**Six-legged walking robot, servo-driven**

**Who and why**
- A hobbyist needs a hexapod to learn gaits on: a machine to program at the bench, then watch walk across a room.
- One robot is wanted, so the yearly volume is 1.

**What it must do**
- Walk forwards and sideways and turn on the spot, without the feet scraping across the floor.
- Walk at 60 mm/s or more on a flat indoor floor and step over a loose 10 mm cable.
- Carry 0.25 kg on its back.
- Run for half an hour on its own battery.

**Size and mass**
- Standing footprint: within 500 x 450 mm, trailing cable aside.
- At least 25 mm free under the body when standing.
- No more than 2 kg with the battery, without payload.

**What it must work with**
- Standard-size hobby servos of any make, so that a dead one can be replaced from the nearest shop. Cases measure up to 41 x 20.5 mm and differ in height by 0.4 mm either way. Ear holes are on 48 x 10 mm.
- A computer's USB port, for programming.
- A common 12 V adapter with a 5.5 x 2.5 mm barrel plug, for charging overnight with the battery in place.

**Safety and environment**
- One switch on the body stops all leg movement.
- Dry rooms only; no sealing is needed.

**Service**
- A servo can be changed with hand tools, without taking the body apart for a lift or knee joint.

**Maker**
- A small sheet-plastic workshop.
- No moulds or press tools for a single robot.
- One person assembles it.

## Design

**What one foot has to carry**

In a tripod gait, a hexapod walks on three feet at a time: two on one side and a lone middle foot on the other. The bare robot is put down at 1.5 kg. My sum of the pieces is nearer 1.6 kg, and 1.72 kg with the pack, so I size for that. With payload the weight is (1.72 + 0.25) x 9.81 = 19.3 N. The lone middle foot takes about half, 9.5 N. An end foot takes up to 7.7 N, an estimate that depends on where the mass sits.

**Three joints in each leg**

Two joints, swing and lift, would save six servos. But the foot then runs on an arc. At 101 mm from the swing axis, a 64 mm stride bows by 101 - √(101² - 32²) = 5 mm, and the foot scrapes. A knee lets the foot push in a straight line, so there are 18 servos.

**Keeping the foot close to the lift axis**

Torque at the lift joint decides the leg. Two servos end to end along the thigh, facing the same way, put the axes at least 54 mm apart, the length of the ears. Even with the feet drawn in 20 mm, the foot would be 42 mm from the lift axis at the end of a stride, and an end leg would need 7.7 N x 42 mm = 0.32 N m. A plain servo stalls at 0.64 N m, and I allow a third of that, 0.21 N m, as a lasting load.

So the knee servo is tucked under the lift servo, its axis 36 mm out and 21 mm down, and tilted 15 degrees. The robot also rises 12 mm and draws its feet in 20 mm before it walks. The worst levers are then:

- Middle lift: 9.5 N x 27 mm = 0.26 N m. This is too much for a plain servo. These two joints get metal-geared servos of 1.5 N m, or 0.5 lasting.
- End lift: 7.7 N x 28 mm = 0.22 N m, or about 0.18 once the leg's own weight is taken off.
- Knee: 9.5 N x 10 mm = 0.1 N m.
- Swing: at stall it pushes the foot along with 0.64 / 0.101 = 6.3 N with the feet set out, and 0.64 / 0.081 = 7.9 N with them drawn in.

Metal gears everywhere would add 16 x 18 g = 288 g, which takes the robot to the 2 kg limit, and the servos would draw 36 A at stall.

**Stride, speed and row spacing**

A 64 mm stride swings the hips 22 degrees each way. With the rows 150 mm apart, neighbouring legs meet at about 27 degrees each. One push takes 0.9 s, so the speed is 64 / 0.9 = 71 mm/s.

**A second bearing opposite every horn**

A leg hung only on the servo's shaft would load it with 9.5 N x 101 mm = 0.96 N m of tilt. Held also at the far side, between plates with centres 49 mm apart, that becomes a couple of 20 N. So each servo gets a pad on its floor with a brass bush, in line with the shaft.

The stack is 15.5 mm to the horn's face, 26 mm of case, 4 mm of pad and 1 mm of gap: 46.5 mm. The hip fork, the shin and the gap between the body plates all use it. The cheek floats 1 mm one way and 0.5 mm the other, which takes up the height differences between makes.

The lift and knee pads are short, with two case screws at the lead end. The 20 N couple at the swing joint would lift the tail of a short pad, so that pad runs the full length of the case and is screwed at both ends.

**Body: two plates and six posts**

The plates are 410 x 160 x 2.5 mm ABS. Aluminium would add about 98,000 mm² x 2.5 mm x 1.65 mg/mm³ = 405 g and break the mass limit. The outline is three octagons joined by 100 mm waists. The cut corners keep the plate clear of the leads that turn with each leg, and the near waist brings the battery plug within reach.

**The leg's pieces**

The swing servo sits in an 8 mm ABS cradle between a straight and a cranked ABS strip, both 18 x 2.5 mm. These form the fork for the lift servo. The lift axis is 64 mm from the swing axis. The thigh's tail sweeps a radius of 21.5 mm and so passes the cradle with 5 mm to spare.

The thigh plate is 2 mm aluminium 5052. Both servos pass through windows in it, which leave rails 2.5 mm wide and a bridge of about 1.5 mm between the windows. I would not trust ABS there. The shin is a U of ABS strip with a bought rubber foot.

**Made without tooling**

For one robot, flat pieces are laser-cut. The cranked strip, shin and switch panel are then bent hot over a form, with 2.5 mm inside radius. Cradles and pads are milled, posts and bushes turned. Left legs use the right legs' pieces turned over, so no piece is handed.

**Power and the stop**

All servos at stall draw 16 x 1 + 2 x 2 = 20 A. The two-cell LiFePO4 pack gives 25 A, its plug bears 30 A, the terminal 24 A and the rocker switch 20 A. A fast 15 A fuse protects the supply wiring behind it; whether it passes a short stall surge is to be tested. The lead from the pack to the panel lies before it, so the fuse must move to the pack, unless the pack's own board is shown to cut off a short. The pack holds 6.4 V x 2.1 Ah = 13.4 Wh.

A partial short well below 15 A could still overheat a servo lead. So each channel has a resettable fuse on the controller board. For a plain servo it holds 1.1 A and trips at 2.2 A. For the two metal-geared ones it holds 1.5 A and trips at 3 A, which is what a servo plug bears. That lets a short stall at 2 A pass, but a long one may trip it, and the joint then goes limp. At stall a fuse costs about 0.2 V.

Switch and fuse sit on a panel at the cable end. The charger reaches the pack only through the switch's off side, so it never feeds the servos.

**Eighteen leads that must bend**

The controller has 21 channels and lies on top, on 5 mm spacers that clear the post bolts. Twelve leads rise through a grommet in the middle of the plate, two through a smaller one, and four go over the plate. The lift and knee leads hang in free loops. The lift leads first make a turn under the cranked strip and are tied to its web, so the lift's travel is taken up there.

**Assembly and changing a servo**

1. Screw the pads to the servos and build each leg on its thigh plate.
2. Fit horns, panel, posts and controller to the top plate.
3. Push each leg's spline into its horn; the centre screw holds it, so one person is enough.
4. Plug in the leads while the body is open.
5. Add the bottom plate with the pack strapped on, then the six swing pivots from below.

To change a lift or knee servo, unplug its lead, cut the tie if it is a lift lead, and undo its horn, pivot and ear screws. The pad is 20 mm wide and the window 21 mm, so both come out together. A swing servo needs the leg off, and so the bottom plate too.

**Check against the brief**

- Forwards, sideways, turning, no scraping: the three joints allow it, but sideways and turning gaits aren't in the model yet. Their strides and lift torques have to be worked out, and all gaits tested.
- 60 mm/s: 71 mm/s by the gait's timing; to be tested.
- 10 mm cable: missed at this stride. The foot rises 22 mm at mid-step, but it can still come down on the cable: in steps of 2 x 64 = 128 mm, with rows 150 mm apart, some 15 mm sole lands about every 22 mm. So the controller gets a second gait for crossing: a 75 mm stride, half the row spacing, with the body waiting while feet rise and land. It is started with the cable midway between two landings, in the 75 - 52 = 23 mm left between the shins' 52 mm webs, which stand only 10 mm above the floor. The end lift joints then need 7.7 N x 31 mm = 0.24 N m, or about 0.2 once the leg's own weight is taken off. That is too near 0.21 to count as met, since the 7.7 N is an estimate; the feet's loads must be weighed and this sum done again. The hips swing about 25 degrees, close to the 27 at which legs meet; to be tested.
- 0.25 kg payload: within lasting torque while walking, with the load near the middle; the end lift joints are the tight ones, at about 0.18 of 0.21 N m. In the first and last steps the feet are still set out, and these joints briefly need about 0.25 N m. That is under stall but over the lasting load, so the gait must draw the feet in and set them out again one at a time, with five carrying; its torques are to be worked out and tested.
- Half an hour: at an estimated 26 W it needs 13 Wh of 13.4. This is too close to call; to be tested, and if it falls short a larger pack must go in.
- Footprint: met, 416 x 385 mm standing, over the fuse cap and thigh tips.
- 25 mm under the body: met, 30 mm under the pivot screws.
- 2 kg: 1.72 kg estimated; to be weighed.
- Any standard servo: not met yet. Shafts usually have 23, 24 or 25 teeth. Windows and cradles of 41.2 x 21 mm take the cases, but the fitted horns take only 25 teeth; other makes need another horn. So a set of single and double horns with 23 and 24 teeth, their faces also at 15.5 mm, must come in the box; it isn't in the model yet. Some makes stall at more than the 1.1 A that a plain servo's fuse holds; a long stall may then trip it, and the joint goes limp. Whether every channel can take the 1.5 A fuse instead is still to be settled.
- USB: met, through a serial converter.
- Charging: met; 2.1 Ah at 0.5 A takes a little over four hours.
- One stop switch: missed in part. Driven movement stops, as it cuts every servo; the legs then give way under the body's weight. Brakes would have only 2 - 1.72 = 0.28 kg to share, so I ask the buyer whether the legs may sink.
- Dry rooms: met; nothing is sealed.
- Servo change: lift and knee servos come out with the body closed; feeding the new lead through it is to be tested.

Some weak spots stay open. There is no brake, so the body sinks when switched off, which the buyer has yet to agree to. The hips can turn 40 degrees, so a bad program can make legs collide; the controller must be given a swing limit below the 27 at which they meet. The USB converter lies loose on the plate and comes off for longer walks. The thin bridge in the thigh plate is the first place to look for cracks, and its stress has yet to be calculated.

The model that follows shows only the 64 mm walk. The sideways, turning and crossing gaits, the swing limit, the extra horns and the short-circuit protection of the pack's lead must be in place before release, and so must the buyer's answer on sinking legs.

design.py (build123d, millimetres) builds the pieces and their assembly, and ends with product, the parts list, where each made piece names the folder of its shop programs. Its other words: bodies: what moves as one, the first standing still; joins: how the copies of a body hold; joints: a tree, each at 0 in the pose drawn; holds_by: the pair that keeps a setting, or hand, or load; cables: drawn only; order: each copy with the way it comes from, and how far; show: about six seconds of the product at work; in_place: wound, tied or threaded where it sits; yearly: how many are made in a year; spec: the ratings, loads, sizes and flows of such a product; drives: what moves each axis; tools: tool points with their payload; balances: it walks, flies, swims or balances. Part 1 of 2:

FILE: design.py
"""Hexabot: a six-legged walker of black sheet, with three standard servos in each leg."""
from collections import namedtuple
from math import acos, atan2, cos, degrees, hypot, radians, sin, sqrt

from build123d import *


# ---- Sheet and holes
SHEET = 2.5
BEND_R = 2.5  # inside a hot bend
STRIP_W = 18
HORN_CLEAR = 2.9  # M2.5
M3_CLEAR, M3_CORE = 3.4, 2.5
M5_CLEAR = 5.5

# ---- Standard servo; z = 0 under its ears, the lead leaves at +x
SERVO_L = 40
SERVO_W = 20
SERVO_AXIS = 10  # from the lead's end of the case
SERVO_MID = SERVO_L / 2 - SERVO_AXIS  # from the axis to the middle of the case
SERVO_DOWN = 26
SERVO_SHOULDER = 9
SERVO_CROWN = 10.5
SERVO_CORNER = 1.8
CROWN_W = 14
SLOPE_L, SLOPE_DROP = 6.5, 5.5
EARS_L = 54
EAR_T = 2.5
EAR_PITCH = (48, 10)
EAR_HOLE = 4.3
EAR_NEAR = EAR_PITCH[0] / 2 - SERVO_MID
EAR_FAR = EAR_PITCH[0] / 2 + SERVO_MID
EAR_SCREWS = [(EAR_FAR, EAR_PITCH[1] / 2), (-EAR_NEAR, -EAR_PITCH[1] / 2)]  # one in each ear, diagonally
EAR_WASHER = (3.2, 7, 0.5)  # ISO 7089 M3: bore, outside, thickness; the widest that lies beside the case
EAR_GRIP = EAR_T + EAR_WASHER[2]
LID_SEAM, FLOOR_SEAM = -4, 6.5 - SERVO_DOWN
CASE_SCREW_IN = 3  # from the case's sides and ends
CASE_SCREWS = [(x, side * (SERVO_W / 2 - CASE_SCREW_IN)) for x in (SERVO_AXIS - CASE_SCREW_IN, SERVO_AXIS - SERVO_L + CASE_SCREW_IN) for side in (-1, 1)]
CASE_SCREW_D, CASE_BORE, CASE_PILOT, CASE_THREAD = 2, 2.2, 1.6, 7.5  # they pass floor and middle, and tap into the lid
GROMMET_L, GROMMET_W = 1.5, 5
LEAD_NOTCH = (1.8, 5.5)  # in a window, for the grommet
GROMMET_Z = 4 - SERVO_DOWN
SPLINE_D, SPLINE_ROOT, SPLINE_TEETH = 5.9, 5.4, 25  # 25-tooth servo spline
SPLINE_TOP, SPLINE_THREAD = 14.3, 7
TAPPING_D, TAPPING_PILOT = 2.6, 2  # the centre screw of a plastic output cuts its own thread; a metal output is tapped M3
HORN_TOP = 15.5
HORN_T, HORN_THREAD = 3.5, 2.5
HORN_HUB, HORN_LEAD_IN = 9, 0.5
HORN_TIP = 6
HORN_REACH = 20  # from the axis to the horn's screw
SEAT_L, SEAT_W = 41.2, 21  # window or cradle for a standard servo of any make, up to 41 x 20.5
SEAT_NEAR, SEAT_FAR = SERVO_MID - SEAT_L / 2, SERVO_MID + SEAT_L / 2

# ---- Pivot opposite each horn
PAD_T, PAD_CORNER = 2, 3
PAD_BOSS, PAD_H = 13, 4  # the boss backs the cheek against a knock, and stands above the heads of the case screws
PAD_TAIL, PAD_TAPER = 7.5, (9, 5)  # from the axis to the short pad's end, and its cut corners
PAD_NOTCH = 9  # cut off the long pad's corners, where the servo's own screws stay
PAD_HOLE = 3  # for case screws that lie up to 0.5 off, as they do from make to make
PIVOT_PAD_SCREWS, SWING_PAD_SCREWS = CASE_SCREWS[:2], CASE_SCREWS[1:3]  # both at the lead end; one at each end, diagonally
CASE_SCREW_L = 30  # longer than the servo's own, which it replaces
CASE_WASHER = (2.2, 5, 0.3)  # ISO 7089 M2
INSERT_D, INSERT_L = 4, 4  # M3 heat-set insert
PIVOT_HOLE = 5
PIVOT_PLAY = 0.3  # across the bush
PIVOT_GAP, FLANGE_GAP = 1, 0.5  # the cheek floats between boss and flange, for a servo that is so much taller or shorter
BUSH_D = PIVOT_HOLE - PIVOT_PLAY
BUSH_L = PIVOT_GAP + SHEET + FLANGE_GAP
BUSH_FLANGE, BUSH_FLANGE_T = 9, 0.8
BUSH_BORE = 3.2
EDGE_BREAK = 0.3
SPAN = HORN_TOP + SERVO_DOWN + PAD_H + PIVOT_GAP  # inside every fork, and between the plates

# ---- Leg: x outward from the swing axis, y towards the cable end, z from the lift axis
HIP_L = 64  # swing axis to lift axis
KNEE_X, KNEE_DROP = 36, 21  # knee axis on the thigh
KNEE_TILT = 15  # knee servo against lift servo
HORN_SIDE = -14.5  # inner face of the cheeks that carry a horn
PIVOT_SIDE = HORN_SIDE + SPAN
THIGH_SIDE = HORN_SIDE + HORN_TOP  # face of the thigh plate under the ears
STRIP_TAIL = -25
HORN_STRIP_TIP = HIP_L + 6
CRANK_TIP = HIP_L + 11.5
CRANK_X = 40
STRIP_SCREWS = (34, -20)
STRIP_THREAD = 9
CRADLE_T = 8
CRADLE_ENDS = (-24, 37.5)
CRADLE_OPEN = SEAT_W / 2
CRADLE_BOLTS = [(x, -y) for x, y in EAR_SCREWS]
CRADLE_CORNER = 2
CRADLE_LEAD_IN = 0.8
THIGH_T = 2
THIGH_HALF = SEAT_W / 2 + SHEET  # servo's centre line to the plate's edge
THIGH_TAIL = 19
TAIL_CORNER = 4  # the lift servo's lead passes these corners
THIGH_TIP = 39
SHIN_L = 35  # knee axis to the underside of the web
SHIN_TOP = 20
FOOT_Y = HORN_SIDE + SPAN / 2
FOOT_D, FOOT_SOLE, FOOT_H, FOOT_SEAT = 18, 15, 10, 2.8
LEAD_TIE_Y = 18  # where the lift servo's lead is tied to the crank's web
LEAD_TIE_W, LEAD_TIE_T, LEAD_TIE_HEAD = 2.5, 1, (5, 4.7, 3.6)

# ---- Body
HIP_X = 50
HIP_PITCH = 150
HIP_ROWS = (-HIP_PITCH, 0, HIP_PITCH)
PLATE_W = 160
WAIST_W = 100
OCTAGON_SIDE = 50
CORNER_CUT = (PLATE_W - WAIST_W) / 2
PLATE_L = 2 * (HIP_PITCH + CORNER_CUT) + OCTAGON_SIDE
POST_X, POST_Y, END_POST_Y = 32, 74, 187
FAR_POST_X = 24  # under the controller
POSTS = [(0, -END_POST_Y), (-POST_X, -POST_Y), (POST_X, -POST_Y), (-FAR_POST_X, POST_Y), (FAR_POST_X, POST_Y), (0, END_POST_Y)]
PANEL_POST_L = SPAN - SHEET  # the last post clamps the switch panel under the top plate
POST_D, POST_THREAD, POST_CORE = 10, 16, 4.2
POST_CHAMFER = 0.5
WINDOWS = [  # y, width, length: they lighten the bottom plate and give a way to the leads
    (-136, 68, 56), (-88, 40, 24), (-15, 42, 22), (34, 68, 52), (77, 28, 20), (132, 42, 76)]
WINDOW_CORNER = 8
GROMMETS = {  # place in the top plate, bore, hole, flange
    "middle": ((0, 0), 15, 18, 22), "side": ((22, 20), 9, 12, 16), "supply": ((45, 36), 6, 9, 12)}
GROMMET_LIP = 1.5
PANEL_THREAD, PANEL_FLATS, PANEL_PLAY = 12, 11, 0.4  # M12 x 1 of the charge socket and the fuse holder
JACK_AT = (-22, 192)

# ---- Supply, between the plates
PANEL_Y, PANEL_W, PANEL_H, PANEL_FOOT = PLATE_L / 2, 70, 40, 27  # the switch panel hangs from the top plate at the cable end
PANEL_POST_AT, PANEL_JACK_AT = [(y - PANEL_Y, x) for x, y in (POSTS[-1], JACK_AT)]  # in its flange
CONTROLS_X, CONTROLS_DROP = 18, 26  # switch and fuse, either side of the post
SWITCH_HOLE, SWITCH_PLAY = 20.2, 0.2
SWITCH_KEY, SWITCH_KEY_REACH = 2, 10.9  # the rib that keeps it from turning
CHARGER, CHARGER_Y = (18, 36, 8), HIP_PITCH
PACK = (88, 30, 22)  # it lies across the body, between the near posts and the middle hips
PACK_Y = -51
PACK_EDGE = 1.5
XT60, XT60_PITCH, XT60_AT = (15.5, 16, 8), 7.2, (-34, -91)  # socket for the pack's plug, facing out of the near waist
XT60_GRIP, XT60_NOSE = 8, 7.5
XT60_WAIST = 0.5  # the tie lies in its finger recesses
TIE_W, TIE_T = 3.6, 1.2
STRAP_W, STRAP_X = 10, 18  # two straps go round the pack's girth, a third over its ends
TIE_SLOT, TIE_PLAY = 3.5, 1.4
TIES = [  # place, turn, width of what is tied, width of the tie
    *[((side * STRAP_X, PACK_Y), 90, PACK[1], STRAP_W) for side in (-1, 1)], ((0, PACK_Y), 0, PACK[0], STRAP_W), (XT60_AT, -90, XT60[0] - 2 * XT60_WAIST, TIE_W)]

# ---- Controller; places on the board are from its middle
BOARD_L, BOARD_W, BOARD_T = 76, 52, 1.6
BOARD_Y = 51
BOARD_LIFT = 5  # over the heads of the posts' bolts
BOARD_HOLE = 3.2
BOARD_BOLTS = [(x, y) for y in (-20, 20) for x in (-34, 34)]
GRID = 2.54
PIN, PIN_HOLE = 0.64, 1.0
PIN_TAIL = 3
CONTACT_GRIP = 0.04
CONTACT = PIN - CONTACT_GRIP
CHANNELS = 21
HEADER_AT, HEADER_H, HEADER_PIN_H = (0, -20), 2.5, 6
PLUG_H = 14
CHANNEL_FUSE = (3.2, 4.5, 1)
CHANNEL_FUSES_AT, CHANNEL_FUSE_PITCH, CHANNEL_FUSE_ROWS = (8.5, -6), (5, 6), 3  # between the module and the terminals
MODULE_AT, MODULE_ROWS, MODULE_PINS = (-19, 1), 6 * GRID, 12  # DIP-24, 0.6 inch
MODULE_PIN, MODULE_HOLE = 0.5, 0.8
SOCKET_H = 4
SERIAL_AT, SERIAL_POLES, SERIAL_H = (-5, 22), 4, 13
TERMINALS = [(31, -6), (31, 6)]  # servo supply, logic supply
TERMINAL_PITCH, TERMINAL_PIN, TERMINAL_HOLE = 5.08, 1.4, 1.7
TERMINAL_FRONT, TERMINAL_BACK, TERMINAL_H = 4, 3.6, 10
TERMINAL_ENTRY = 3.6  # wire's height over the board

# ---- Serial converter: y along it from its flange, z from the plate that it lies on
CONVERTER_AT, CONVERTER_TURN = (17, 114), 3
DSUB_FLANGE = (31, 12.5, 1)  # nine-pin D shell, size E
DSUB_SHELL = (16.3, 7.9, 6)
DSUB_Z = DSUB_FLANGE[1] / 2
CONVERTER = (15.5, 45, 9)
CONVERTER_SEAM, CONVERTER_WINDOW = 31, (2.5, 3)  # where its USB shell begins, and the two windows in that
USB_TONGUE = (12, 11, 4.5)  # USB type A
USB_GRIP = (15.5, 26, 10)
USB_RELIEF = 6
HOOD_W, HOOD_NECK, HOOD_L, HOOD_H, HOOD_WALL = 33, 20, 25, 10, 1.5
HOOD_RIBS = (6, 11)  # of the cable clamp, from the hood's tail
TAPE_W, TAPE_T = 5, 0.4  # a band round the serial lead

# ---- Pose and ranges
LIFT = 4  # thighs above level
LEGS = {  # side, row, swing towards the cable end
    "right near": (1, HIP_ROWS[0], 1), "right middle": (1, HIP_ROWS[1], 0), "right far": (1, HIP_ROWS[2], 1),
    "left near": (-1, HIP_ROWS[0], -2), "left middle": (-1, HIP_ROWS[1], 1), "left far": (-1, HIP_ROWS[2], 2)}
RANGES = {"swing": (-40, 40), "lift": (-70, 55), "knee": (-50, 50)}

LIFT_Z = FOOT_H + SHIN_L + KNEE_DROP * cos(radians(LIFT)) - KNEE_X * sin(radians(LIFT))
ROOF = LIFT_Z + CRADLE_T / 2 + HORN_TOP  # underside of the top plate
TOP = ROOF + SHEET
DECK = ROOF - SPAN  # upper face of the bottom plate
BELLY = DECK - SHEET
BOARD_Z = TOP + BOARD_LIFT
BOARD_TOP = BOARD_Z + BOARD_T

ON_FLOOR = (Align.CENTER, Align.CENTER, Align.MIN)
HANGING = (Align.CENTER, Align.CENTER, Align.MAX)
FROM_BACK = (Align.CENTER, Align.MIN, Align.CENTER)


# ======== Made pieces

def plate_outline():
    """Three stretched octagons in a row, joined by two waists."""
    side, end = OCTAGON_SIDE / 2, OCTAGON_SIDE / 2 + CORNER_CUT
    right = [(x, row + y) for row in HIP_ROWS for x, y in ((WAIST_W / 2, -end), (PLATE_W / 2, -side), (PLATE_W / 2, side), (WAIST_W / 2, end))]
    return right + [(-x, y) for x, y in reversed(right)]


def hips():
    return [(side * HIP_X, row) for side, row, _ in LEGS.values()]


def make_top_plate():
    with BuildPart() as plate:
        with BuildSketch():
            Polygon(*plate_outline(), align=None)
            with Locations(JACK_AT):
                add(flatted_round(PANEL_PLAY), mode=Mode.SUBTRACT)
        extrude(amount=SHEET)
        with Locations(*hips()):
            Hole(M3_CLEAR / 2)
            with GridLocations(0, 2 * HORN_REACH, 1, 2):
                Hole(HORN_CLEAR / 2)
        with Locations(*POSTS):
            Hole(M5_CLEAR / 2)
        with Locations(*[(x, BOARD_Y + y) for x, y in BOARD_BOLTS]):
            Hole(M3_CLEAR / 2)
        for at, _, size, _ in GROMMETS.values():
            with Locations(at):
                Hole(size / 2)
    return plate.part


def flatted_round(play=0.0):
    """The threaded neck of a panel part, or its hole."""
    with BuildSketch(mode=Mode.PRIVATE) as section:
        Circle((PANEL_THREAD + play) / 2)
        Rectangle(2 * PANEL_THREAD, PANEL_FLATS + play, mode=Mode.INTERSECT)
    return section.sketch


def keyed_round(play=0.0):
    """The body of the switch with its rib, or its hole."""
    with BuildSketch(mode=Mode.PRIVATE) as section:
        Circle(SWITCH_HOLE / 2 - SWITCH_PLAY + play)
        Rectangle(SWITCH_KEY + play, SWITCH_KEY_REACH + play, align=(Align.CENTER, Align.MIN))
    return section.sketch


def make_bottom_plate():
    with BuildPart() as plate:
        with BuildSketch():
            Polygon(*plate_outline(), align=None)
            for y, width, length in WINDOWS:
                with Locations((0, y)):
                    RectangleRounded(width, length, WINDOW_CORNER, mode=Mode.SUBTRACT)
            for at, turn, held, width in TIES:
                with Locations(Location(at, turn)):
                    with GridLocations(held - 2 * PACK_EDGE + TIE_SLOT, 0, 2, 1):
                        Rectangle(TIE_SLOT, width + TIE_PLAY, mode=Mode.SUBTRACT)
        extrude(amount=SHEET)
        for places, size in ((hips(), PIVOT_HOLE), (POSTS, M5_CLEAR)):
            with Locations(*places):
                Hole(size / 2)
    return plate.part


def make_post(length=SPAN):
    with BuildPart() as post:
        Cylinder(POST_D / 2, length, align=ON_FLOOR)
        chamfer(post.edges().filter_by(GeomType.CIRCLE), POST_CHAMFER)
        Hole(POST_CORE / 2)
        with Locations(Plane.XY.offset(length), Plane.YX):
            CounterSinkHole(2.5, 2.5 + EDGE_BREAK, POST_THREAD, 90)  # M5
    return post.part


def make_panel_post():
    return make_post(PANEL_POST_L)


def make_horn_strip():
    """The straight cheek of the hip fork; its origin is on the swing axis."""
    with BuildPart() as strip:
        with Locations((STRIP_TAIL, 0, 0)):
            Box(HORN_STRIP_TIP - STRIP_TAIL, STRIP_W, SHEET, align=(Align.MIN, Align.CENTER, Align.MIN))
        with Locations(*[(x, 0) for x in (*STRIP_SCREWS, HIP_L)]):
            Hole(M3_CLEAR / 2)
        with Locations((HIP_L - HORN_REACH, 0)):
            Hole(HORN_CLEAR / 2)
    return strip.part


def round_bends(profile, inside, outside):
    for corners, radius in ((inside, BEND_R), (outside, BEND_R + SHEET)):
        fillet([profile.vertices().sort_by_distance((*corner, 0))[0] for corner in corners], radius)


def make_cranked_strip():
    """The other cheek: it closes the cradle, and steps out to the lift servo's pivot."""
    inside = [(CRANK_X, CRADLE_OPEN + SHEET), (CRANK_X + SHEET, PIVOT_SIDE)]
    outside = [(CRANK_X + SHEET, CRADLE_OPEN), (CRANK_X, PIVOT_SIDE + SHEET)]
    with BuildPart() as strip:
        with BuildSketch(Plane.XZ) as profile:
            Polygon((STRIP_TAIL, CRADLE_OPEN), outside[0], inside[1], (CRANK_TIP, PIVOT_SIDE), (CRANK_TIP, PIVOT_SIDE + SHEET),
                    outside[1], inside[0], (STRIP_TAIL, CRADLE_OPEN + SHEET), align=None)
            round_bends(profile, inside, outside)
        extrude(amount=STRIP_W / 2, both=True)
        with Locations(*[(x, 0) for x in STRIP_SCREWS]):
            Hole(M3_CLEAR / 2)
        with Locations((HIP_L, 0)):
            Hole(PIVOT_HOLE / 2)
    return strip.part


def make_cradle():
    """Holds the swing servo under its ears, between the two strips"""
    with BuildPart() as cradle:
        with BuildSketch(Plane.XZ) as profile:
            Polygon((CRADLE_ENDS[0], HORN_SIDE), (CRADLE_ENDS[1], HORN_SIDE), (CRADLE_ENDS[1], CRADLE_OPEN), (SEAT_FAR, CRADLE_OPEN),
                    (SEAT_FAR, -CRADLE_OPEN), (SEAT_NEAR, -CRADLE_OPEN), (SEAT_NEAR, CRADLE_OPEN), (CRADLE_ENDS[0], CRADLE_OPEN), align=None)
            fillet(profile.vertices().group_by(Axis.Y)[1], CRADLE_CORNER)
            chamfer(profile.vertices().group_by(Axis.Y)[-1].sort_by(Axis.X)[1:3], CRADLE_LEAD_IN)
        extrude(amount=CRADLE_T / 2, both=True)
        with Locations(*[(x, 0) for x in STRIP_SCREWS]):
            Hole(M3_CORE / 2)
        with BuildSketch(Plane.XY.offset(HORN_SIDE), Plane.XY.offset(CRADLE_OPEN - STRIP_THREAD)):  # M3 from both sides
            with Locations(*[(x, 0) for x in STRIP_SCREWS]):
                Circle(1.5)
        extrude(amount=STRIP_THREAD, mode=Mode.SUBTRACT)
        with Locations(Plane.XZ):
            with Locations(*CRADLE_BOLTS):
                Hole(M3_CLEAR / 2)
    return cradle.part


def by_knee(along, up):
    """A place on the thigh plate, measured from the knee axis along the knee servo."""
    tilt = radians(KNEE_TILT)
    return KNEE_X + along * cos(tilt) - up * sin(tilt), -KNEE_DROP + along * sin(tilt) + up * cos(tilt)


def knee_edge_at(along, height):
    """Where an edge square to the knee servo reaches that height."""
    return by_knee(along, (height - by_knee(along, 0)[1]) / cos(radians(KNEE_TILT)))


def make_thigh_plate():
    """Carries the lift servo and, tilted under it, the knee servo; its origin is on the lift axis."""
    with BuildPart() as thigh:
        with BuildSketch(Plane.XZ) as profile:
            Polygon((-THIGH_TAIL, THIGH_HALF), (-THIGH_TAIL, -THIGH_HALF), knee_edge_at(-THIGH_TAIL, -THIGH_HALF), by_knee(-THIGH_TAIL, -THIGH_HALF),
                    by_knee(THIGH_TIP, -THIGH_HALF), knee_edge_at(THIGH_TIP, THIGH_HALF), align=None)
            fillet(profile.vertices().group_by(Axis.X)[0], TAIL_CORNER)
            with Locations(Location(), Location((KNEE_X, -KNEE_DROP), KNEE_TILT)):
                with Locations((SERVO_MID, 0)):
                    RectangleRounded(SEAT_L, SEAT_W, CRADLE_CORNER, mode=Mode.SUBTRACT)
                with Locations((SEAT_NEAR, 0)):
                    RectangleRounded(2 * LEAD_NOTCH[0], LEAD_NOTCH[1], 1, mode=Mode.SUBTRACT)
                with Locations(*EAR_SCREWS):
                    Circle(M3_CLEAR / 2, mode=Mode.SUBTRACT)
        extrude(amount=THIGH_T / 2, both=True)
    return thigh.part


def make_shin():
    """A U of strip across the knee servo; its origin is on the knee axis, which is x."""
    inside = [(HORN_SIDE, SHEET - SHIN_L), (PIVOT_SIDE, SHEET - SHIN_L)]
    outside = [(HORN_SIDE - SHEET, -SHIN_L), (PIVOT_SIDE + SHEET, -SHIN_L)]
    with BuildPart() as shin:
        with BuildSketch(Plane.XZ) as profile:
            Polygon(*outside, (PIVOT_SIDE + SHEET, SHIN_TOP), (PIVOT_SIDE, SHIN_TOP), inside[1], inside[0],
                    (HORN_SIDE, SHIN_TOP), (HORN_SIDE - SHEET, SHIN_TOP), align=None)
            round_bends(profile, inside, outside)
        extrude(amount=STRIP_W / 2, both=True)
        with Locations(Plane.YZ.offset(HORN_SIDE)):
            Hole(M3_CLEAR / 2, SHEET)
            with Locations((0, -HORN_REACH)):
                Hole(HORN_CLEAR / 2, SHEET)
        with Locations(Plane.YZ.offset(PIVOT_SIDE + SHEET)):
            Hole(PIVOT_HOLE / 2, SHEET)
        with Locations((FOOT_Y, 0)):
            Hole(M3_CLEAR / 2)
    return shin.part


def make_switch_panel():
    """An angle facing +x; the end post and the charge socket's nut clamp its flange"""
    with BuildPart() as panel:
        with BuildSketch(Plane.XZ) as profile:
            Polygon((-PANEL_FOOT, 0), (0, 0), (0, PANEL_H), (-SHEET, PANEL_H), (-SHEET, SHEET), (-PANEL_FOOT, SHEET), align=None)
            round_bends(profile, [(-SHEET, SHEET)], [(0, 0)])
        extrude(amount=PANEL_W / 2, both=True)
        with BuildSketch():
            with Locations(PANEL_POST_AT):
                Circle(M5_CLEAR / 2)
            with Locations(Location(PANEL_JACK_AT, 90)):
                add(flatted_round(PANEL_PLAY))
        extrude(amount=SHEET, mode=Mode.SUBTRACT)
        with BuildSketch(Plane.YZ):
            with Locations((CONTROLS_X, CONTROLS_DROP)):
                add(keyed_round(SWITCH_PLAY))
            with Locations((-CONTROLS_X, CONTROLS_DROP)):
                add(flatted_round(PANEL_PLAY))
        extrude(amount=-SHEET, mode=Mode.SUBTRACT)
    return panel.part


def make_pad(outline, screws):
    """Lies flat on a servo's floor, under two of its case screws; set flush with one side and the lead end, its boss is in line with the shaft"""
    with BuildPart() as pad:
        extrude(outline, amount=PAD_T)
        Cylinder(PAD_BOSS / 2, PAD_H, align=ON_FLOOR)
        chamfer(pad.edges().group_by(Axis.Z)[-1], EDGE_BREAK)
        Hole(INSERT_D / 2)
        with Locations(*screws):
            Hole(PAD_HOLE / 2)
    return pad.part


def make_pivot_pad():
    """No wider than the case, it passes through the thigh plate's window with its servo"""
    half = [(SERVO_AXIS, SERVO_W / 2), (PAD_TAPER[0] - PAD_TAIL, SERVO_W / 2), (-PAD_TAIL, SERVO_W / 2 - PAD_TAPER[1])]
    with BuildSketch() as outline:
        Polygon(*half, *[(x, -y) for x, y in reversed(half)], align=None)
        fillet(outline.vertices(), PAD_CORNER)
    return make_pad(outline.sketch, PIVOT_PAD_SCREWS)


def make_swing_pad():
    """The leg's tilting couple of 20 N would lift a short pad's tail, so this one is screwed down at both ends"""
    end, side = SERVO_L / 2, SERVO_W / 2
    half = [(end - PAD_NOTCH, -side), (end, PAD_NOTCH - side), (end, side)]
    with BuildSketch() as outline:
        with Locations((-SERVO_MID, 0)):
            Polygon(*half, *[(-x, -y) for x, y in half], align=None)
        fillet(outline.vertices(), PAD_CORNER)
    return make_pad(outline.sketch, SWING_PAD_SCREWS)


def make_pivot_bush():
    """Screwed to the pad; the cheek turns on it, under its flange"""
    with BuildPart() as bush:
        Cylinder(BUSH_FLANGE / 2, BUSH_FLANGE_T, align=HANGING)
        Cylinder(BUSH_D / 2, BUSH_L, align=ON_FLOOR)
        chamfer(bush.edges().group_by(Axis.Z)[-1], EDGE_BREAK)
        Hole(BUSH_BORE / 2)
    return bush.part


def pin_grid(at, x_pitch, y_pitch, columns, rows):
    return [(at[0] + (i - (columns - 1) / 2) * x_pitch, at[1] + (j - (rows - 1) / 2) * y_pitch) for i in range(columns) for j in range(rows)]


def make_controller_board():
    with BuildPart() as board:
        with BuildSketch():
            Rectangle(BOARD_L, BOARD_W)
            for places, size in ((BOARD_BOLTS, BOARD_HOLE),
                                 (pin_grid(HEADER_AT, GRID, GRID, CHANNELS, 3), PIN_HOLE),
                                 (pin_grid(SERIAL_AT, GRID, 0, SERIAL_POLES, 1), PIN_HOLE),
                                 (pin_grid(MODULE_AT, MODULE_ROWS, GRID, 2, MODULE_PINS), MODULE_HOLE),
                                 ([p for at in TERMINALS for p in pin_grid(at, 0, TERMINAL_PITCH, 1, 2)], TERMINAL_HOLE)):
                with Locations(*places):
                    Circle(size / 2, mode=Mode.SUBTRACT)
        extrude(amount=BOARD_T)
    return board.part


# ======== Bought pieces: servo

def make_servo_case():
    far_end = SERVO_AXIS - SERVO_L
    with BuildPart() as case:
        with BuildSketch(Plane.XY.offset(-SERVO_DOWN)):
            with Locations((-SERVO_MID, 0)):
                RectangleRounded(SERVO_L, SERVO_W, SERVO_CORNER)
        extrude(amount=SERVO_DOWN + SERVO_SHOULDER)
        chamfer(case.edges().group_by(Axis.Z)[0], 0.8)
        with BuildSketch(Plane.XY.offset(SERVO_SHOULDER)):  # crown over the gears
            Circle(CROWN_W / 2)
            Rectangle(-far_end, CROWN_W, align=(Align.MAX, Align.CENTER))
        extrude(amount=SERVO_CROWN - SERVO_SHOULDER)
        with BuildSketch(Plane.XZ):  # slope over the motor's pinion
            Polygon((far_end, SERVO_CROWN - SLOPE_DROP), (far_end + SLOPE_L, SERVO_CROWN), (far_end, SERVO_CROWN), align=None)
        extrude(amount=SERVO_W / 2, both=True, mode=Mode.SUBTRACT)
        with Locations((far_end + SLOPE_L + 5.5, 0, SERVO_CROWN)):  # recess for the label
            Box(9.5, CROWN_W - 2, 0.5, mode=Mode.SUBTRACT)
        with BuildSketch(Plane.XY.offset(LID_SEAM), Plane.XY.offset(FLOOR_SEAM)):
            with Locations((-SERVO_MID, 0)):
                Rectangle(SERVO_L + 1, SERVO_W + 1)
                RectangleRounded(SERVO_L - 0.5, SERVO_W - 0.5, SERVO_CORNER, mode=Mode.SUBTRACT)
        extrude(amount=0.3, mode=Mode.SUBTRACT)
        with BuildSketch():
            with Locations((-SERVO_MID, 0)):
                RectangleRounded(EARS_L, SERVO_W - 1, SERVO_CORNER)
                with GridLocations(*EAR_PITCH, 2, 2):
                    Circle(EAR_HOLE / 2, mode=Mode.SUBTRACT)
        extrude(amount=EAR_T)
        with BuildSketch(Plane.XZ):  # a rib on each ear
            with Locations((-SERVO_MID, EAR_T)):
                Trapezoid(EARS_L - 1, 2, 18, align=(Align.CENTER, Align.MIN))
        extrude(amount=0.7, both=True)
        with Locations((SERVO_AXIS, 0, GROMMET_Z)):
            Box(2 * GROMMET_L, GROMMET_W, 3.5)
        with Locations(Plane.YX.offset(SERVO_DOWN)):  # for the case screws; the servo's own stay where no pad lies, and are left undrawn
            with Locations(*[(y, x) for x, y in CASE_SCREWS]):
                CounterBoreHole(CASE_BORE / 2, 1.5, 1, SERVO_DOWN + LID_SEAM)
                Hole(CASE_PILOT / 2, SERVO_DOWN + LID_SEAM + CASE_THREAD)
        with Locations((0, 0, SERVO_CROWN)):
            Hole(SPLINE_D / 2 + 0.05, 4)
    return case.part


def spline_outline():
    radii = (SPLINE_D / 2, SPLINE_ROOT / 2)
    return [(radii[k % 2] * cos(radians(180 * k / SPLINE_TEETH)), radii[k % 2] * sin(radians(180 * k / SPLINE_TEETH))) for k in range(2 * SPLINE_TEETH)]


def make_servo_output(bore=TAPPING_PILOT):
    with BuildPart() as output:
        with Locations((0, 0, SERVO_CROWN - 4)):
            Cylinder(SPLINE_D / 2, 4.5, align=ON_FLOOR)
        with BuildSketch(Plane.XY.offset(SPLINE_TOP)):
            Polygon(*spline_outline(), align=None)
        extrude(amount=SERVO_CROWN - SPLINE_TOP)
        with Locations((0, 0, SPLINE_TOP)):
            Hole(bore / 2, SPLINE_THREAD)
    return output.part


def make_strong_servo_case():
    return make_servo_case()


def make_strong_servo_output():
    return make_servo_output(3)  # M3


def make_horn(arms):
    mouth = SERVO_CROWN + 0.6
    with BuildPart() as horn:
        with BuildSketch(Plane.XY.offset(HORN_TOP)):
            with PolarLocations(0, arms):
                Polygon((0, -HORN_HUB / 2), (HORN_REACH, -HORN_TIP / 2), (HORN_REACH, HORN_TIP / 2), (0, HORN_HUB / 2), align=None)
            with PolarLocations(HORN_REACH, arms):
                Circle(HORN_TIP / 2)
                Circle(HORN_THREAD / 2, mode=Mode.SUBTRACT)
        extrude(amount=-HORN_T)
        with Locations((0, 0, HORN_TOP)):
            Cylinder(HORN_HUB / 2, HORN_TOP - mouth, align=HANGING)
            Hole(1.6)
        with BuildSketch(Plane.XY.offset(SPLINE_TOP)):
            Polygon(*spline_outline(), align=None)
        extrude(amount=SERVO_CROWN - SPLINE_TOP, mode=Mode.SUBTRACT)
        with Locations((0, 0, mouth)):
            Cone(SPLINE_D / 2 + 0.1 + HORN_LEAD_IN, SPLINE_D / 2 + 0.1, HORN_LEAD_IN, align=ON_FLOOR, mode=Mode.SUBTRACT)
    return horn.part


def make_single_horn():
    return make_horn(1)


def make_double_horn():
    return make_horn(2)


# ======== Bought pieces: fasteners and feet

def make_pan_screw(size, length, head, height):
    """ISO 7045, and the tapping screw"""
    with BuildPart() as screw:
        with BuildSketch(Plane.XZ) as section:
            Polygon((0, -length), (0.4 * size, -length), (size / 2, 0.1 * size - length), (size / 2, 0), (head / 2, 0), (head / 2, height), (0, height), align=None)
            fillet(section.vertices().group_by(Axis.Y)[-1].sort_by(Axis.X)[-1], height / 2)
        revolve(axis=Axis.Z)
        with Locations((0, 0, height)):
            Box(0.5 * head, 0.7, height, mode=Mode.SUBTRACT)
            Box(0.7, 0.5 * head, height, mode=Mode.SUBTRACT)
    return screw.part


def make_hex_bolt(length):
    """ISO 4017 M5"""
    with BuildPart() as bolt:
        with BuildSketch():
            RegularPolygon(4, 6, major_radius=False)
        extrude(amount=3.5)
        Cone(10, 3.9, 3.5, align=ON_FLOOR, mode=Mode.INTERSECT)
        Cylinder(2.5, length, align=HANGING)
        chamfer(bolt.edges().group_by(Axis.Z)[0], 0.6)
    return bolt.part


def make_button_screw(length):
    """ISO 7380 M5"""
    with BuildPart() as screw:
        with BuildSketch(Plane.XZ):
            with BuildLine():
                Polyline((2, 2.75), (0, 2.75), (0, -length), (2, -length), (2.5, 0.5 - length), (2.5, 0), (4.75, 0), (4.75, 0.4))
                RadiusArc((4.75, 0.4), (2, 2.75), -5)
            make_face()
        revolve(axis=Axis.Z)
        with BuildSketch(Plane.XY.offset(2.75)):
            RegularPolygon(1.5, 6, major_radius=False)
        extrude(amount=-1.6, mode=Mode.SUBTRACT)
    return screw.part


def make_nut(size, flats, height, collar=0.0):
    with BuildPart() as nut:
        with BuildSketch():
            RegularPolygon(flats / 2, 6, major_radius=False)
        extrude(amount=height)
        if collar:
            Cylinder(flats / 2 - 0.2, height + collar, align=ON_FLOOR)
        Hole(size / 2)
    return nut.part


def make_washer(bore, outside, thickness):
    with BuildPart() as washer:
        Cylinder(outside / 2, thickness, align=ON_FLOOR)
        Hole(bore / 2)
    return washer.part


def make_pivot_insert():
    with BuildPart() as insert:
        Cylinder(INSERT_D / 2, INSERT_L, align=HANGING)
        Hole(1.5)  # M3
    return insert.part


def make_board_spacer():
    with BuildPart() as spacer:
        Cylinder(3, BOARD_LIFT, align=ON_FLOOR)
        Hole(BOARD_HOLE / 2)
    return spacer.part


def make_grommet(bore, hole, flange):
    with BuildPart() as grommet:
        with BuildSketch(Plane.XZ) as section:
            with Locations((bore / 2, 0)):
                Rectangle((flange - bore) / 2, SHEET + 2 * GROMMET_LIP, align=(Align.MIN, Align.CENTER))
            fillet(section.vertices(), 1)
            with Locations((hole / 2, 0)):
                Rectangle(flange, SHEET, align=(Align.MIN, Align.CENTER), mode=Mode.SUBTRACT)
        revolve(axis=Axis.Z)
    return grommet.part


def make_lead_tie():
    """Drawn tight round the crank's web and the lead on its outer face, which is x = 0"""
    edge, half = STRIP_W / 2, len(CORES) * WIRE / 2
    with BuildPart() as tie:
        with BuildSketch(Plane.XZ):
            held = Polygon((-SHEET, -edge), (0, -edge), (WIRE, -half), (WIRE, half), (0, edge), (-SHEET, edge), align=None)
            offset(amount=LEAD_TIE_T)
            add(held, mode=Mode.SUBTRACT)
        extrude(amount=LEAD_TIE_W / 2, both=True)
        with Locations((-LEAD_TIE_HEAD[0] / 2, 0, -edge)):  # its head, under the strip
            Box(*LEAD_TIE_HEAD, align=HANGING)
    return tie.part


def make_foot():
    with BuildPart() as foot:
        Cone(FOOT_SOLE / 2, FOOT_D / 2, FOOT_H, align=HANGING)
        fillet(foot.edges().group_by(Axis.Z)[0], 1.1)
        with Locations(Plane.YX.offset(FOOT_H)):
            CounterBoreHole(M3_CLEAR / 2, 4.5, FOOT_H - FOOT_SEAT)
    return foot.part


# ======== Bought pieces: on the board (z = 0 is its upper face)

def make_header_bar():
    with BuildPart() as bar:
        Box(CHANNELS * GRID, 3 * GRID, HEADER_H, align=ON_FLOOR)
        with GridLocations(GRID, GRID, CHANNELS, 3):
            Box(PIN, PIN, HEADER_H, align=ON_FLOOR, mode=Mode.SUBTRACT)
    return bar.part


def make_header_pins():
    with BuildPart() as pins:
        with Locations((0, 0, -PIN_TAIL)):
            with GridLocations(GRID, GRID, CHANNELS, 3):
                Box(PIN, PIN, PIN_TAIL + HEADER_H + HEADER_PIN_H, align=ON_FLOOR)
    return pins.part


def make_servo_plug():
    with BuildPart() as plug:
        with BuildSketch() as section:
            Rectangle(2.5, 7.8)
            chamfer(section.vertices().group_by(Axis.X)[-1], 0.6)
        extrude(amount=PLUG_H)
        with GridLocations(0, GRID, 1, 3):
            Box(CONTACT, CONTACT, HEADER_PIN_H + 1, align=ON_FLOOR, mode=Mode.SUBTRACT)
    return plug.part


def make_channel_fuse():
    """A flat chip, soldered at the hollows in its ends"""
    with BuildPart() as fuse:
        Box(*CHANNEL_FUSE, align=ON_FLOOR)
        with GridLocations(0, CHANNEL_FUSE[1], 1, 2):
            Cylinder(0.5, CHANNEL_FUSE[2], align=ON_FLOOR, mode=Mode.SUBTRACT)
    return fuse.part


def make_module_socket():
    with BuildPart() as socket:
        Box(MODULE_ROWS + GRID, MODULE_PINS * GRID, SOCKET_H, align=ON_FLOOR)
        with GridLocations(MODULE_ROWS, GRID, 2, MODULE_PINS):
            Cylinder(0.3, PIN_TAIL, align=HANGING)
            with Locations((0, 0, SOCKET_H)):
                Box(MODULE_PIN - CONTACT_GRIP, MODULE_PIN - CONTACT_GRIP, SOCKET_H - 0.5, align=HANGING, mode=Mode.SUBTRACT)
    return socket.part


def make_module_board():
    with BuildPart() as module:
        with Locations((0, 0, SOCKET_H + 1.5)):
            Box(MODULE_ROWS - 2.5, MODULE_PINS * GRID, 1.6, align=ON_FLOOR)
        for y, size in ((-5, (7.5, 11)), (5.5, (6, 5)), (11.5, (4, 3))):  # interpreter, memory, regulator
            with Locations((0, y, SOCKET_H + 3.1)):
                Box(*size, 1.5, align=ON_FLOOR)
    return module.part


def make_module_pins():
    with BuildPart() as pins:
        with Locations((0, 0, SOCKET_H)):
            with GridLocations(MODULE_ROWS, 0, 2, 1):
                Box(2.5, MODULE_PINS * GRID, 3.5, align=ON_FLOOR)
            with GridLocations(MODULE_ROWS, GRID, 2, MODULE_PINS):
                Box(MODULE_PIN, MODULE_PIN, SOCKET_H - 1, align=HANGING)
    return pins.part


def make_serial_header():
    with BuildPart() as header:
        Box(SERIAL_POLES * GRID, 5.8, HEADER_H, align=ON_FLOOR)
        with Locations((0, 2.5, 0)):  # the wall that keys the plug
            Box((SERIAL_POLES - 1) * GRID, 0.8, SERIAL_H - 3, align=ON_FLOOR)
        with Locations((0, 0, -PIN_TAIL)):
            with GridLocations(GRID, 0, SERIAL_POLES, 1):
                Box(PIN, PIN, PIN_TAIL + HEADER_H + HEADER_PIN_H, align=ON_FLOOR)
    return header.part


def make_serial_plug():
    with BuildPart() as plug:
        with Locations((0, -0.4, HEADER_H)):
            Box(SERIAL_POLES * GRID + 0.6, 4.8, SERIAL_H - HEADER_H, align=ON_FLOOR)
        with GridLocations(GRID, 0, SERIAL_POLES, 1):
            Box(CONTACT, CONTACT, HEADER_H + HEADER_PIN_H + 1, align=ON_FLOOR, mode=Mode.SUBTRACT)
    return plug.part


def make_terminal_housing():
    """The wires enter from +x."""
    with BuildPart() as housing:
        with BuildSketch(Plane.XZ):
            Polygon((-TERMINAL_BACK, 0), (TERMINAL_FRONT, 0), (TERMINAL_FRONT, 6.4), (TERMINAL_FRONT - 1.4, TERMINAL_H),
                    (0.4 - TERMINAL_BACK, TERMINAL_H), (-TERMINAL_BACK, 6.4), align=None)
        extrude(amount=TERMINAL_PITCH, both=True)
        with GridLocations(0, TERMINAL_PITCH, 1, 2):
            with Locations((-2.4, 0, 1.2)):
                Box(TERMINAL_FRONT + 2.4, 3.8, 5.2, align=(Align.MIN, Align.CENTER, Align.MIN), mode=Mode.SUBTRACT)
            with Locations((0, 0, TERMINAL_H)):
                CounterBoreHole(TERMINAL_PIN / 2, 1.9, 4)
    return housing.part


def make_terminal_clamps():
    with BuildPart() as clamps:
        with GridLocations(0, TERMINAL_PITCH, 1, 2):
            with Locations((0, 0, 1.2)):
                Box(4.8, 3.8, 5.2, align=ON_FLOOR)
                Cylinder(TERMINAL_PIN / 2, PIN_TAIL + 1.7, align=HANGING)
            with Locations((0, 0, TERMINAL_ENTRY)):
                Box(6, 2.6, 3.2, mode=Mode.SUBTRACT)
            with Locations((0, 0, 6.4)):  # the screw's slotted head
                Cylinder(1.8, 2.6, align=ON_FLOOR)
            with Locations((0, 0, 9)):
                Box(0.6, 4, 1.6, mode=Mode.SUBTRACT)
    return clamps.part


# ======== Bought pieces: serial converter

def d_shell(grow=0.0):
    with BuildSketch(mode=Mode.PRIVATE) as shell:
        Trapezoid(DSUB_SHELL[0] + 2 * grow + 0.8, DSUB_SHELL[1] + 2 * grow, 80, rotation=180)
        fillet(shell.vertices(), 2.4 + grow)
    return shell.sketch


def dsub_plane(y):
    """Across the converter at y, facing the board."""
    return Plane(origin=(0, y, DSUB_Z), x_dir=(1, 0, 0), z_dir=(0, -1, 0))


DSUB_BACK = -DSUB_SHELL[2] - DSUB_FLANGE[2]  # back of the socket's flange


def make_serial_socket():
    with BuildPart() as socket:
        with BuildSketch(dsub_plane(-DSUB_SHELL[2])):
            RectangleRounded(*DSUB_FLANGE[:2], 1)
            with GridLocations(25, 0, 2, 1):
                Circle(1.5, mode=Mode.SUBTRACT)
        extrude(amount=DSUB_FLANGE[2])
        with BuildSketch(dsub_plane(-0.2)):
            add(d_shell())
        extrude(amount=DSUB_SHELL[2] + 5)
    return socket.part


def make_serial_hood():
    """The lower half of a D-sub hood, left open."""
    def outline(inset):
        right = [(HOOD_NECK / 2 - inset, DSUB_BACK - HOOD_L + inset), (HOOD_NECK / 2 - inset, DSUB_BACK - 14), (HOOD_W / 2 - inset, DSUB_BACK - 8), (HOOD_W / 2 - inset, DSUB_BACK)]
        return right + [(-x, y) for x, y in reversed(right)]
    with BuildPart() as hood:
        with BuildSketch():
            Polygon(*outline(0), align=None)
        extrude(amount=HOOD_H)
        with BuildSketch(Plane.XY.offset(HOOD_WALL)):
            Polygon(*outline(HOOD_WALL), align=None)
        extrude(amount=HOOD_H, mode=Mode.SUBTRACT)
        with Locations(*[(0, DSUB_BACK - HOOD_L + y, 0) for y in HOOD_RIBS]):
            Box(HOOD_NECK - 1, HOOD_WALL, HOOD_H - 2, align=ON_FLOOR)
    return hood.part


def make_converter():
    with BuildPart() as converter:
        with BuildSketch(dsub_plane(DSUB_FLANGE[2])):
            RectangleRounded(*DSUB_FLANGE[:2], 1)
            with GridLocations(25, 0, 2, 1):
                Circle(1.5, mode=Mode.SUBTRACT)
        extrude(amount=DSUB_FLANGE[2])
        with BuildSketch(dsub_plane(0)):
            add(d_shell(0.5))
            add(d_shell(-CONTACT_GRIP / 2), mode=Mode.SUBTRACT)
        extrude(amount=DSUB_SHELL[2])
        with BuildSketch(dsub_plane(DSUB_FLANGE[2])):
            RectangleRounded(CONVERTER[0], CONVERTER[2], 1)
        extrude(amount=DSUB_FLANGE[2] - CONVERTER[1])
        with BuildSketch(dsub_plane(CONVERTER_SEAM)):
            Rectangle(CONVERTER[0] + 1, CONVERTER[2] + 1)
            RectangleRounded(CONVERTER[0] - 0.8, CONVERTER[2] - 0.8, 0.6, mode=Mode.SUBTRACT)
        extrude(amount=0.5, mode=Mode.SUBTRACT)
        with Locations((0, (CONVERTER_SEAM + CONVERTER[1]) / 2, DSUB_Z + CONVERTER[2] / 2)):
            with GridLocations(USB_TONGUE[0] / 2, 0, 2, 1):
                Box(*CONVERTER_WINDOW, 1.2, mode=Mode.SUBTRACT)
        with Locations((0, CONVERTER[1], USB_GRIP[2] / 2)):
            Box(USB_TONGUE[0], USB_TONGUE[1] + 1, USB_TONGUE[2], align=FROM_BACK)
    return converter.part


USB_START = CONVERTER[1] + 1
USB_END = USB_START + USB_GRIP[1] + USB_RELIEF


def make_usb_socket():
    with BuildPart() as socket:
        with Locations((0, USB_START, USB_GRIP[2] / 2)):
            Box(*USB_GRIP, align=FROM_BACK)
            chamfer(socket.edges().filter_by(Axis.Z).group_by(Axis.Y)[-1], 3)
            Box(USB_TONGUE[0], USB_TONGUE[1] + 0.5, USB_TONGUE[2] - CONTACT_GRIP, align=FROM_BACK, mode=Mode.SUBTRACT)
        with Locations(Plane(origin=(0, USB_END, USB_GRIP[2] / 2), z_dir=(0, -1, 0))):
            Cone(2.3, 3.2, USB_RELIEF, align=ON_FLOOR)
    return socket.part


def make_lead_tape():
    """Wound round the serial lead, which runs along z."""
    with BuildPart() as tape:
        with BuildSketch():
            SlotOverall(SERIAL_POLES * WIRE + 2 * TAPE_T, WIRE + 2 * TAPE_T)
            SlotOverall(SERIAL_POLES * WIRE, WIRE, mode=Mode.SUBTRACT)
        extrude(amount=TAPE_W / 2, both=True)
    return tape.part


# ======== Bought pieces: supply (panel parts have z = 0 on the panel's front)

def make_battery():
    """Two flat cells and their protection board in shrink sleeve"""
    with BuildPart() as pack:
        Box(*PACK, align=ON_FLOOR)
        fillet(pack.edges(), PACK_EDGE)
    return pack.part


def make_tie(length, height, width, over=0):
    """Drawn tight round a thing of that length and height and the bottom plate, and over other ties so far from its middle"""
    def loop(grow):
        with BuildSketch(mode=Mode.PRIVATE) as outline:
            RectangleRounded(length + 2 * grow, height + SHEET + 2 * grow, PACK_EDGE + grow)
            if over:
                half, high = over + STRAP_W / 2, (height + SHEET) / 2 + grow
                right = [(half + STRAP_W, -high), (half, -high - TIE_T), (-half, -high - TIE_T), (-half - STRAP_W, -high)]
                Polygon(*reversed(right), *[(x, -y) for x, y in right], align=None)
        return outline.sketch
    with BuildPart() as tie:
        with BuildSketch(Plane.XZ):
            with Locations((0, (height - SHEET) / 2)):
                add(loop(TIE_T))
                add(loop(0), mode=Mode.SUBTRACT)
        extrude(amount=width / 2, both=True)
    return tie.part


def make_battery_tie():
    return make_tie(PACK[1], PACK[2], STRAP_W)


def make_end_tie():
    return make_tie(PACK[0], PACK[2], STRAP_W, STRAP_X)


def make_socket_tie():
    held = XT60[0] - 2 * XT60_WAIST
    with BuildPart() as tie:
        add(make_tie(held, XT60[2], TIE_W))
        with Locations((held / 2 + XT60_WAIST, 0, 1)):  # its head
            Box(4.6, 6.2, 6.4, align=(Align.MIN, Align.CENTER, Align.MIN))
    return tie.part


def xt60_section(wall=0.0):
    """Two corners are cut off, which keys the pair."""
    with BuildSketch(mode=Mode.PRIVATE) as section:
        Rectangle(XT60[0] - 2 * wall, XT60[2] - 2 * wall)
        chamfer(section.vertices().group_by(Axis.X)[0], 2.5 - wall / 2)
    return section.sketch


XT60_MOUTH = Plane(origin=(0, -XT60[1] / 2, XT60[2] / 2), x_dir=(1, 0, 0), z_dir=(0, -1, 0))


def make_battery_socket():
    """XT60"""
    with BuildPart() as socket:
        with BuildSketch(XT60_MOUTH):
            add(xt60_section())
        extrude(amount=-XT60[1])
        with BuildSketch(XT60_MOUTH):
            add(xt60_section(1))
        extrude(amount=-XT60_NOSE - 0.5, mode=Mode.SUBTRACT)
        with BuildSketch(XT60_MOUTH.offset(-XT60[1] / 2)):
            Rectangle(XT60[0] + 1, XT60[2] + 1)
            RectangleRounded(XT60[0] - 2 * XT60_WAIST, XT60[2], PACK_EDGE, mode=Mode.SUBTRACT)
        extrude(amount=TIE_W / 2 + 0.2, both=True, mode=Mode.SUBTRACT)
    return socket.part


def make_battery_plug():
    """XT60"""
    with BuildPart() as plug:
        with BuildSketch(XT60_MOUTH):
            add(xt60_section())
        extrude(amount=XT60_GRIP)
        with BuildSketch(XT60_MOUTH):
            add(xt60_section(1 - CONTACT_GRIP / 2))
        extrude(amount=-XT60_NOSE)
    return plug.part


def make_charger():
    """A module in shrink sleeve, with two leads at each end"""
    with BuildPart() as charger:
        Box(*CHARGER, align=HANGING)
        fillet(charger.edges().filter_by(Axis.Y), PACK_EDGE)
    return charger.part


PANEL_NUT = (14, 4)
JACK_L, JACK_TAGS = 14, ((0, 0), (4, 0))  # centre pin, sleeve
FUSE_NECK, FUSE_L, FUSE_TAGS = 10, 36, ((0, -3.5), (0, 3.5))
SWITCH_L, SWITCH_TABS = 14, ((0, -5.5), (0, 0), (0, 5.5))  # charger, pack, servos
ROCKER_D, ROCKER_TIP = 16.6, 10
TAG_L = 5


def make_charge_socket():
    """Barrel socket 5.5 x 2.5"""
    with BuildPart() as socket:
        with BuildSketch():
            add(flatted_round())
        extrude(amount=-JACK_L)
        Cylinder(6.9, 2, align=ON_FLOOR)
        chamfer(socket.edges().group_by(Axis.Z)[-1], 0.5)
        with Locations((0, 0, 2)):
            Cylinder(3.15, 10, align=HANGING, mode=Mode.SUBTRACT)
    return socket.part

def make_charge_contacts():
    with BuildPart() as contacts:
        with Locations((0, 0, 1)):
            Cylinder(1.2, 9, align=HANGING)
        with Locations(*[(x, y, -JACK_L) for x, y in JACK_TAGS]):
            Box(0.4, 2.2, TAG_L, align=HANGING)
    return contacts.part


def make_fuse_holder():
    """For a fuse 6.3 x 32, under a slotted cap"""
    with BuildPart() as holder:
        Cylinder(7.5, 2, align=ON_FLOOR)
        Cylinder(5.5, 6, align=ON_FLOOR)
        with BuildSketch():
            add(flatted_round())
        extrude(amount=-FUSE_NECK)
        Cylinder(5, FUSE_L, align=HANGING)
        with Locations((0, 0, 6)):
            Box(8, 1.2, 3, mode=Mode.SUBTRACT)
        with Locations(*[(x, y, -FUSE_L) for x, y in FUSE_TAGS]):
            Box(4.8, 0.8, TAG_L, align=HANGING)
    return holder.part


def make_switch_body():
    """Round snap-in rocker switch"""
    r = SWITCH_HOLE / 2 - SWITCH_PLAY
    with BuildPart() as body:
        Cylinder(11.5, 2, align=ON_FLOOR)
        fillet(body.edges().group_by(Axis.Z)[-1], 1)
        with BuildSketch():
            add(keyed_round())
        extrude(amount=-SWITCH_L)
        with BuildSketch(Plane.XZ):  # two sprung wings
            Polygon((r - 1, 1 - SWITCH_L), (r - 0.2, 1 - SWITCH_L), (r + 0.8, -SHEET), (r - 1, -SHEET), align=None)
            mirror(about=Plane.YZ)
        extrude(amount=2.5, both=True)
        Sphere(ROCKER_D / 2 + 0.1, mode=Mode.SUBTRACT)
        with Locations(*[(x, y, -SWITCH_L) for x, y in SWITCH_TABS]):
            Box(4.8, 0.8, TAG_L, align=HANGING)
    return body.part


def make_switch_rocker():
    with BuildPart() as rocker:
        Sphere(ROCKER_D / 2)
        with BuildSketch(Plane.YZ):
            rise = ROCKER_D * sin(radians(2 * ROCKER_TIP))
            Polygon((-ROCKER_D, -4), (ROCKER_D, -4), (ROCKER_D, 1.8 + rise), (0, 1.8), (-ROCKER_D, 1.8), align=None)
        extrude(amount=ROCKER_D, both=True, mode=Mode.INTERSECT)
    return rocker.part


# ======== Places. A left leg is the mirror image of a right one, of the same pieces turned over.

OUT, IN, FAR, NEAR, UP, DOWN = (1, 0, 0), (-1, 0, 0), (0, 1, 0), (0, -1, 0), (0, 0, 1), (0, 0, -1)
JOINTS = ("swing", "lift", "knee")


def link_frame(leg, link):
    _, row, swing = LEGS[leg]
    mount = Pos(HIP_X, row, LIFT_Z)
    hip = mount * Rot(0, 0, swing)
    thigh = hip * Pos(HIP_L, 0, 0) * Rot(0, -LIFT, 0)
    knee = thigh * Pos(KNEE_X, 0, -KNEE_DROP)
    return Plane({"mount": mount, "hip": hip, "thigh": thigh, "knee": knee * Rot(0, -KNEE_TILT, 0), "shin": knee * Rot(0, LIFT, 0)}[link])


def spot(leg, link, at):
    p = link_frame(leg, link).from_local_coords(at)
    return Vector(LEGS[leg][0] * p.X, p.Y, p.Z)


def way(leg, link, direction):
    return (spot(leg, link, direction) - spot(leg, link, (0, 0, 0))).normalized()


def on(leg, link, at, x=OUT, z=UP):
    return Plane(spot(leg, link, at), way(leg, link, x), way(leg, link, z)).location


def servo_seat(leg, joint):
    link, at, z = {"swing": ("hip", (0, 0, CRADLE_T / 2), UP), "lift": ("thigh", (0, THIGH_SIDE, 0), NEAR), "knee": ("knee", (0, THIGH_SIDE, 0), NEAR)}[joint]
    return on(leg, link, at, IN, z)


def pad_seat(leg, joint):
    return servo_seat(leg, joint) * Pos(0, 0, -SERVO_DOWN) * OVER


def horn_seat(leg, joint):
    return on(leg, *{"swing": ("mount", (0, 0, CRADLE_T / 2), FAR, UP), "lift": ("hip", (HIP_L, THIGH_SIDE, 0), IN, NEAR), "knee": ("shin", (0, THIGH_SIDE, 0), DOWN, NEAR)}[joint])


def strip_screw_places(leg):
    return [on(leg, "hip", (x, y, 0), OUT, facing) for y, facing in ((HORN_SIDE - SHEET, NEAR), (CRADLE_OPEN + SHEET, FAR)) for x in STRIP_SCREWS]


def cradle_places(leg, z, facing):
    return [on(leg, "hip", (x, y, z), FAR, facing) for x, y in CRADLE_BOLTS]


def ear_places(leg, y, facing):
    return [on(leg, link, (x, y, z), UP, facing) for link in ("thigh", "knee") for x, z in EAR_SCREWS]


def case_screw_places(leg, above):
    return [pad_seat(leg, joint) * Pos(x, y, PAD_T + above) for joint in JOINTS for x, y in (SWING_PAD_SCREWS if joint == "swing" else PIVOT_PAD_SCREWS)]


def horn_screw_places(leg):
    arms = (("swing", HORN_REACH), ("swing", -HORN_REACH), ("lift", HORN_REACH), ("knee", HORN_REACH))
    return [horn_seat(leg, joint) * Pos(x, 0, HORN_TOP + SHEET) for joint, x in arms]


def on_board(at, up=0.0):
    return Pos(at[0], BOARD_Y + at[1], BOARD_TOP + up)


def channel_at(channel):
    return HEADER_AT[0] + (channel - (CHANNELS - 1) / 2) * GRID, HEADER_AT[1]


def channel_fuse_at(channel):
    return pin_grid(CHANNEL_FUSES_AT, *CHANNEL_FUSE_PITCH, CHANNELS // CHANNEL_FUSE_ROWS, CHANNEL_FUSE_ROWS)[channel]


AXES = [(leg, joint) for leg in LEGS for joint in JOINTS]
STRONG_AXES = [("right middle", "lift"), ("left middle", "lift")]  # on three feet, a middle leg carries half of the robot
PLAIN_AXES = [axis for axis in AXES if axis not in STRONG_AXES]
OVER = Rot(180, 0, 0)
PAD_FACE = -SERVO_DOWN - PAD_H
CONVERTER_PLACE = Pos(*CONVERTER_AT, TOP) * Rot(0, 0, CONVERTER_TURN)
JACK_PLACE = Pos(*JACK_AT, TOP)
FUSE_PLACE, SWITCH_PLACE = [Plane((side * CONTROLS_X, PANEL_Y, ROOF - CONTROLS_DROP), OUT, FAR).location for side in (-1, 1)]
*STRAP_PLACES, END_TIE_PLACE, XT60_PLACE = [Pos(*at, DECK) * Rot(0, 0, turn) for at, turn, _, _ in TIES]
CHARGER_PLACE = Pos(0, CHARGER_Y, ROOF)
TAPE_PLANE = Plane((13, 71, TOP + 28), (1, -1, 0), (-1, -1, 0.4))


# ======== Leads

WIRE = 1.3  # one core of a flat servo lead
CORES = ("#5a2c16 plastic", "#c8281a plastic", "#f0a020 plastic")  # ground, supply, signal
POWER_WIRE, CHARGE_WIRE = 2.2, 1.4  # 1.5 mm2 in silicone, and 0.35 mm2

# The free loop of each lift and knee lead: (x, y, z) from the leg's swing axis, at the height of its lift axis.
# A knee lead that is marked "between" comes up between the two servos. A lift lead begins with LIFT_SLACK, a turn under the crank that takes up
# the whole lift, and is then tied to the crank's web. So it stays beside the thigh plate up to the tie, and beyond it keeps 4 off the tail's sweep.
LIFT_SLACK = [(48, 20, -2), (48, 11, -16), (45, 15, -25), (43, 22, -25), (45, 29, -16)]
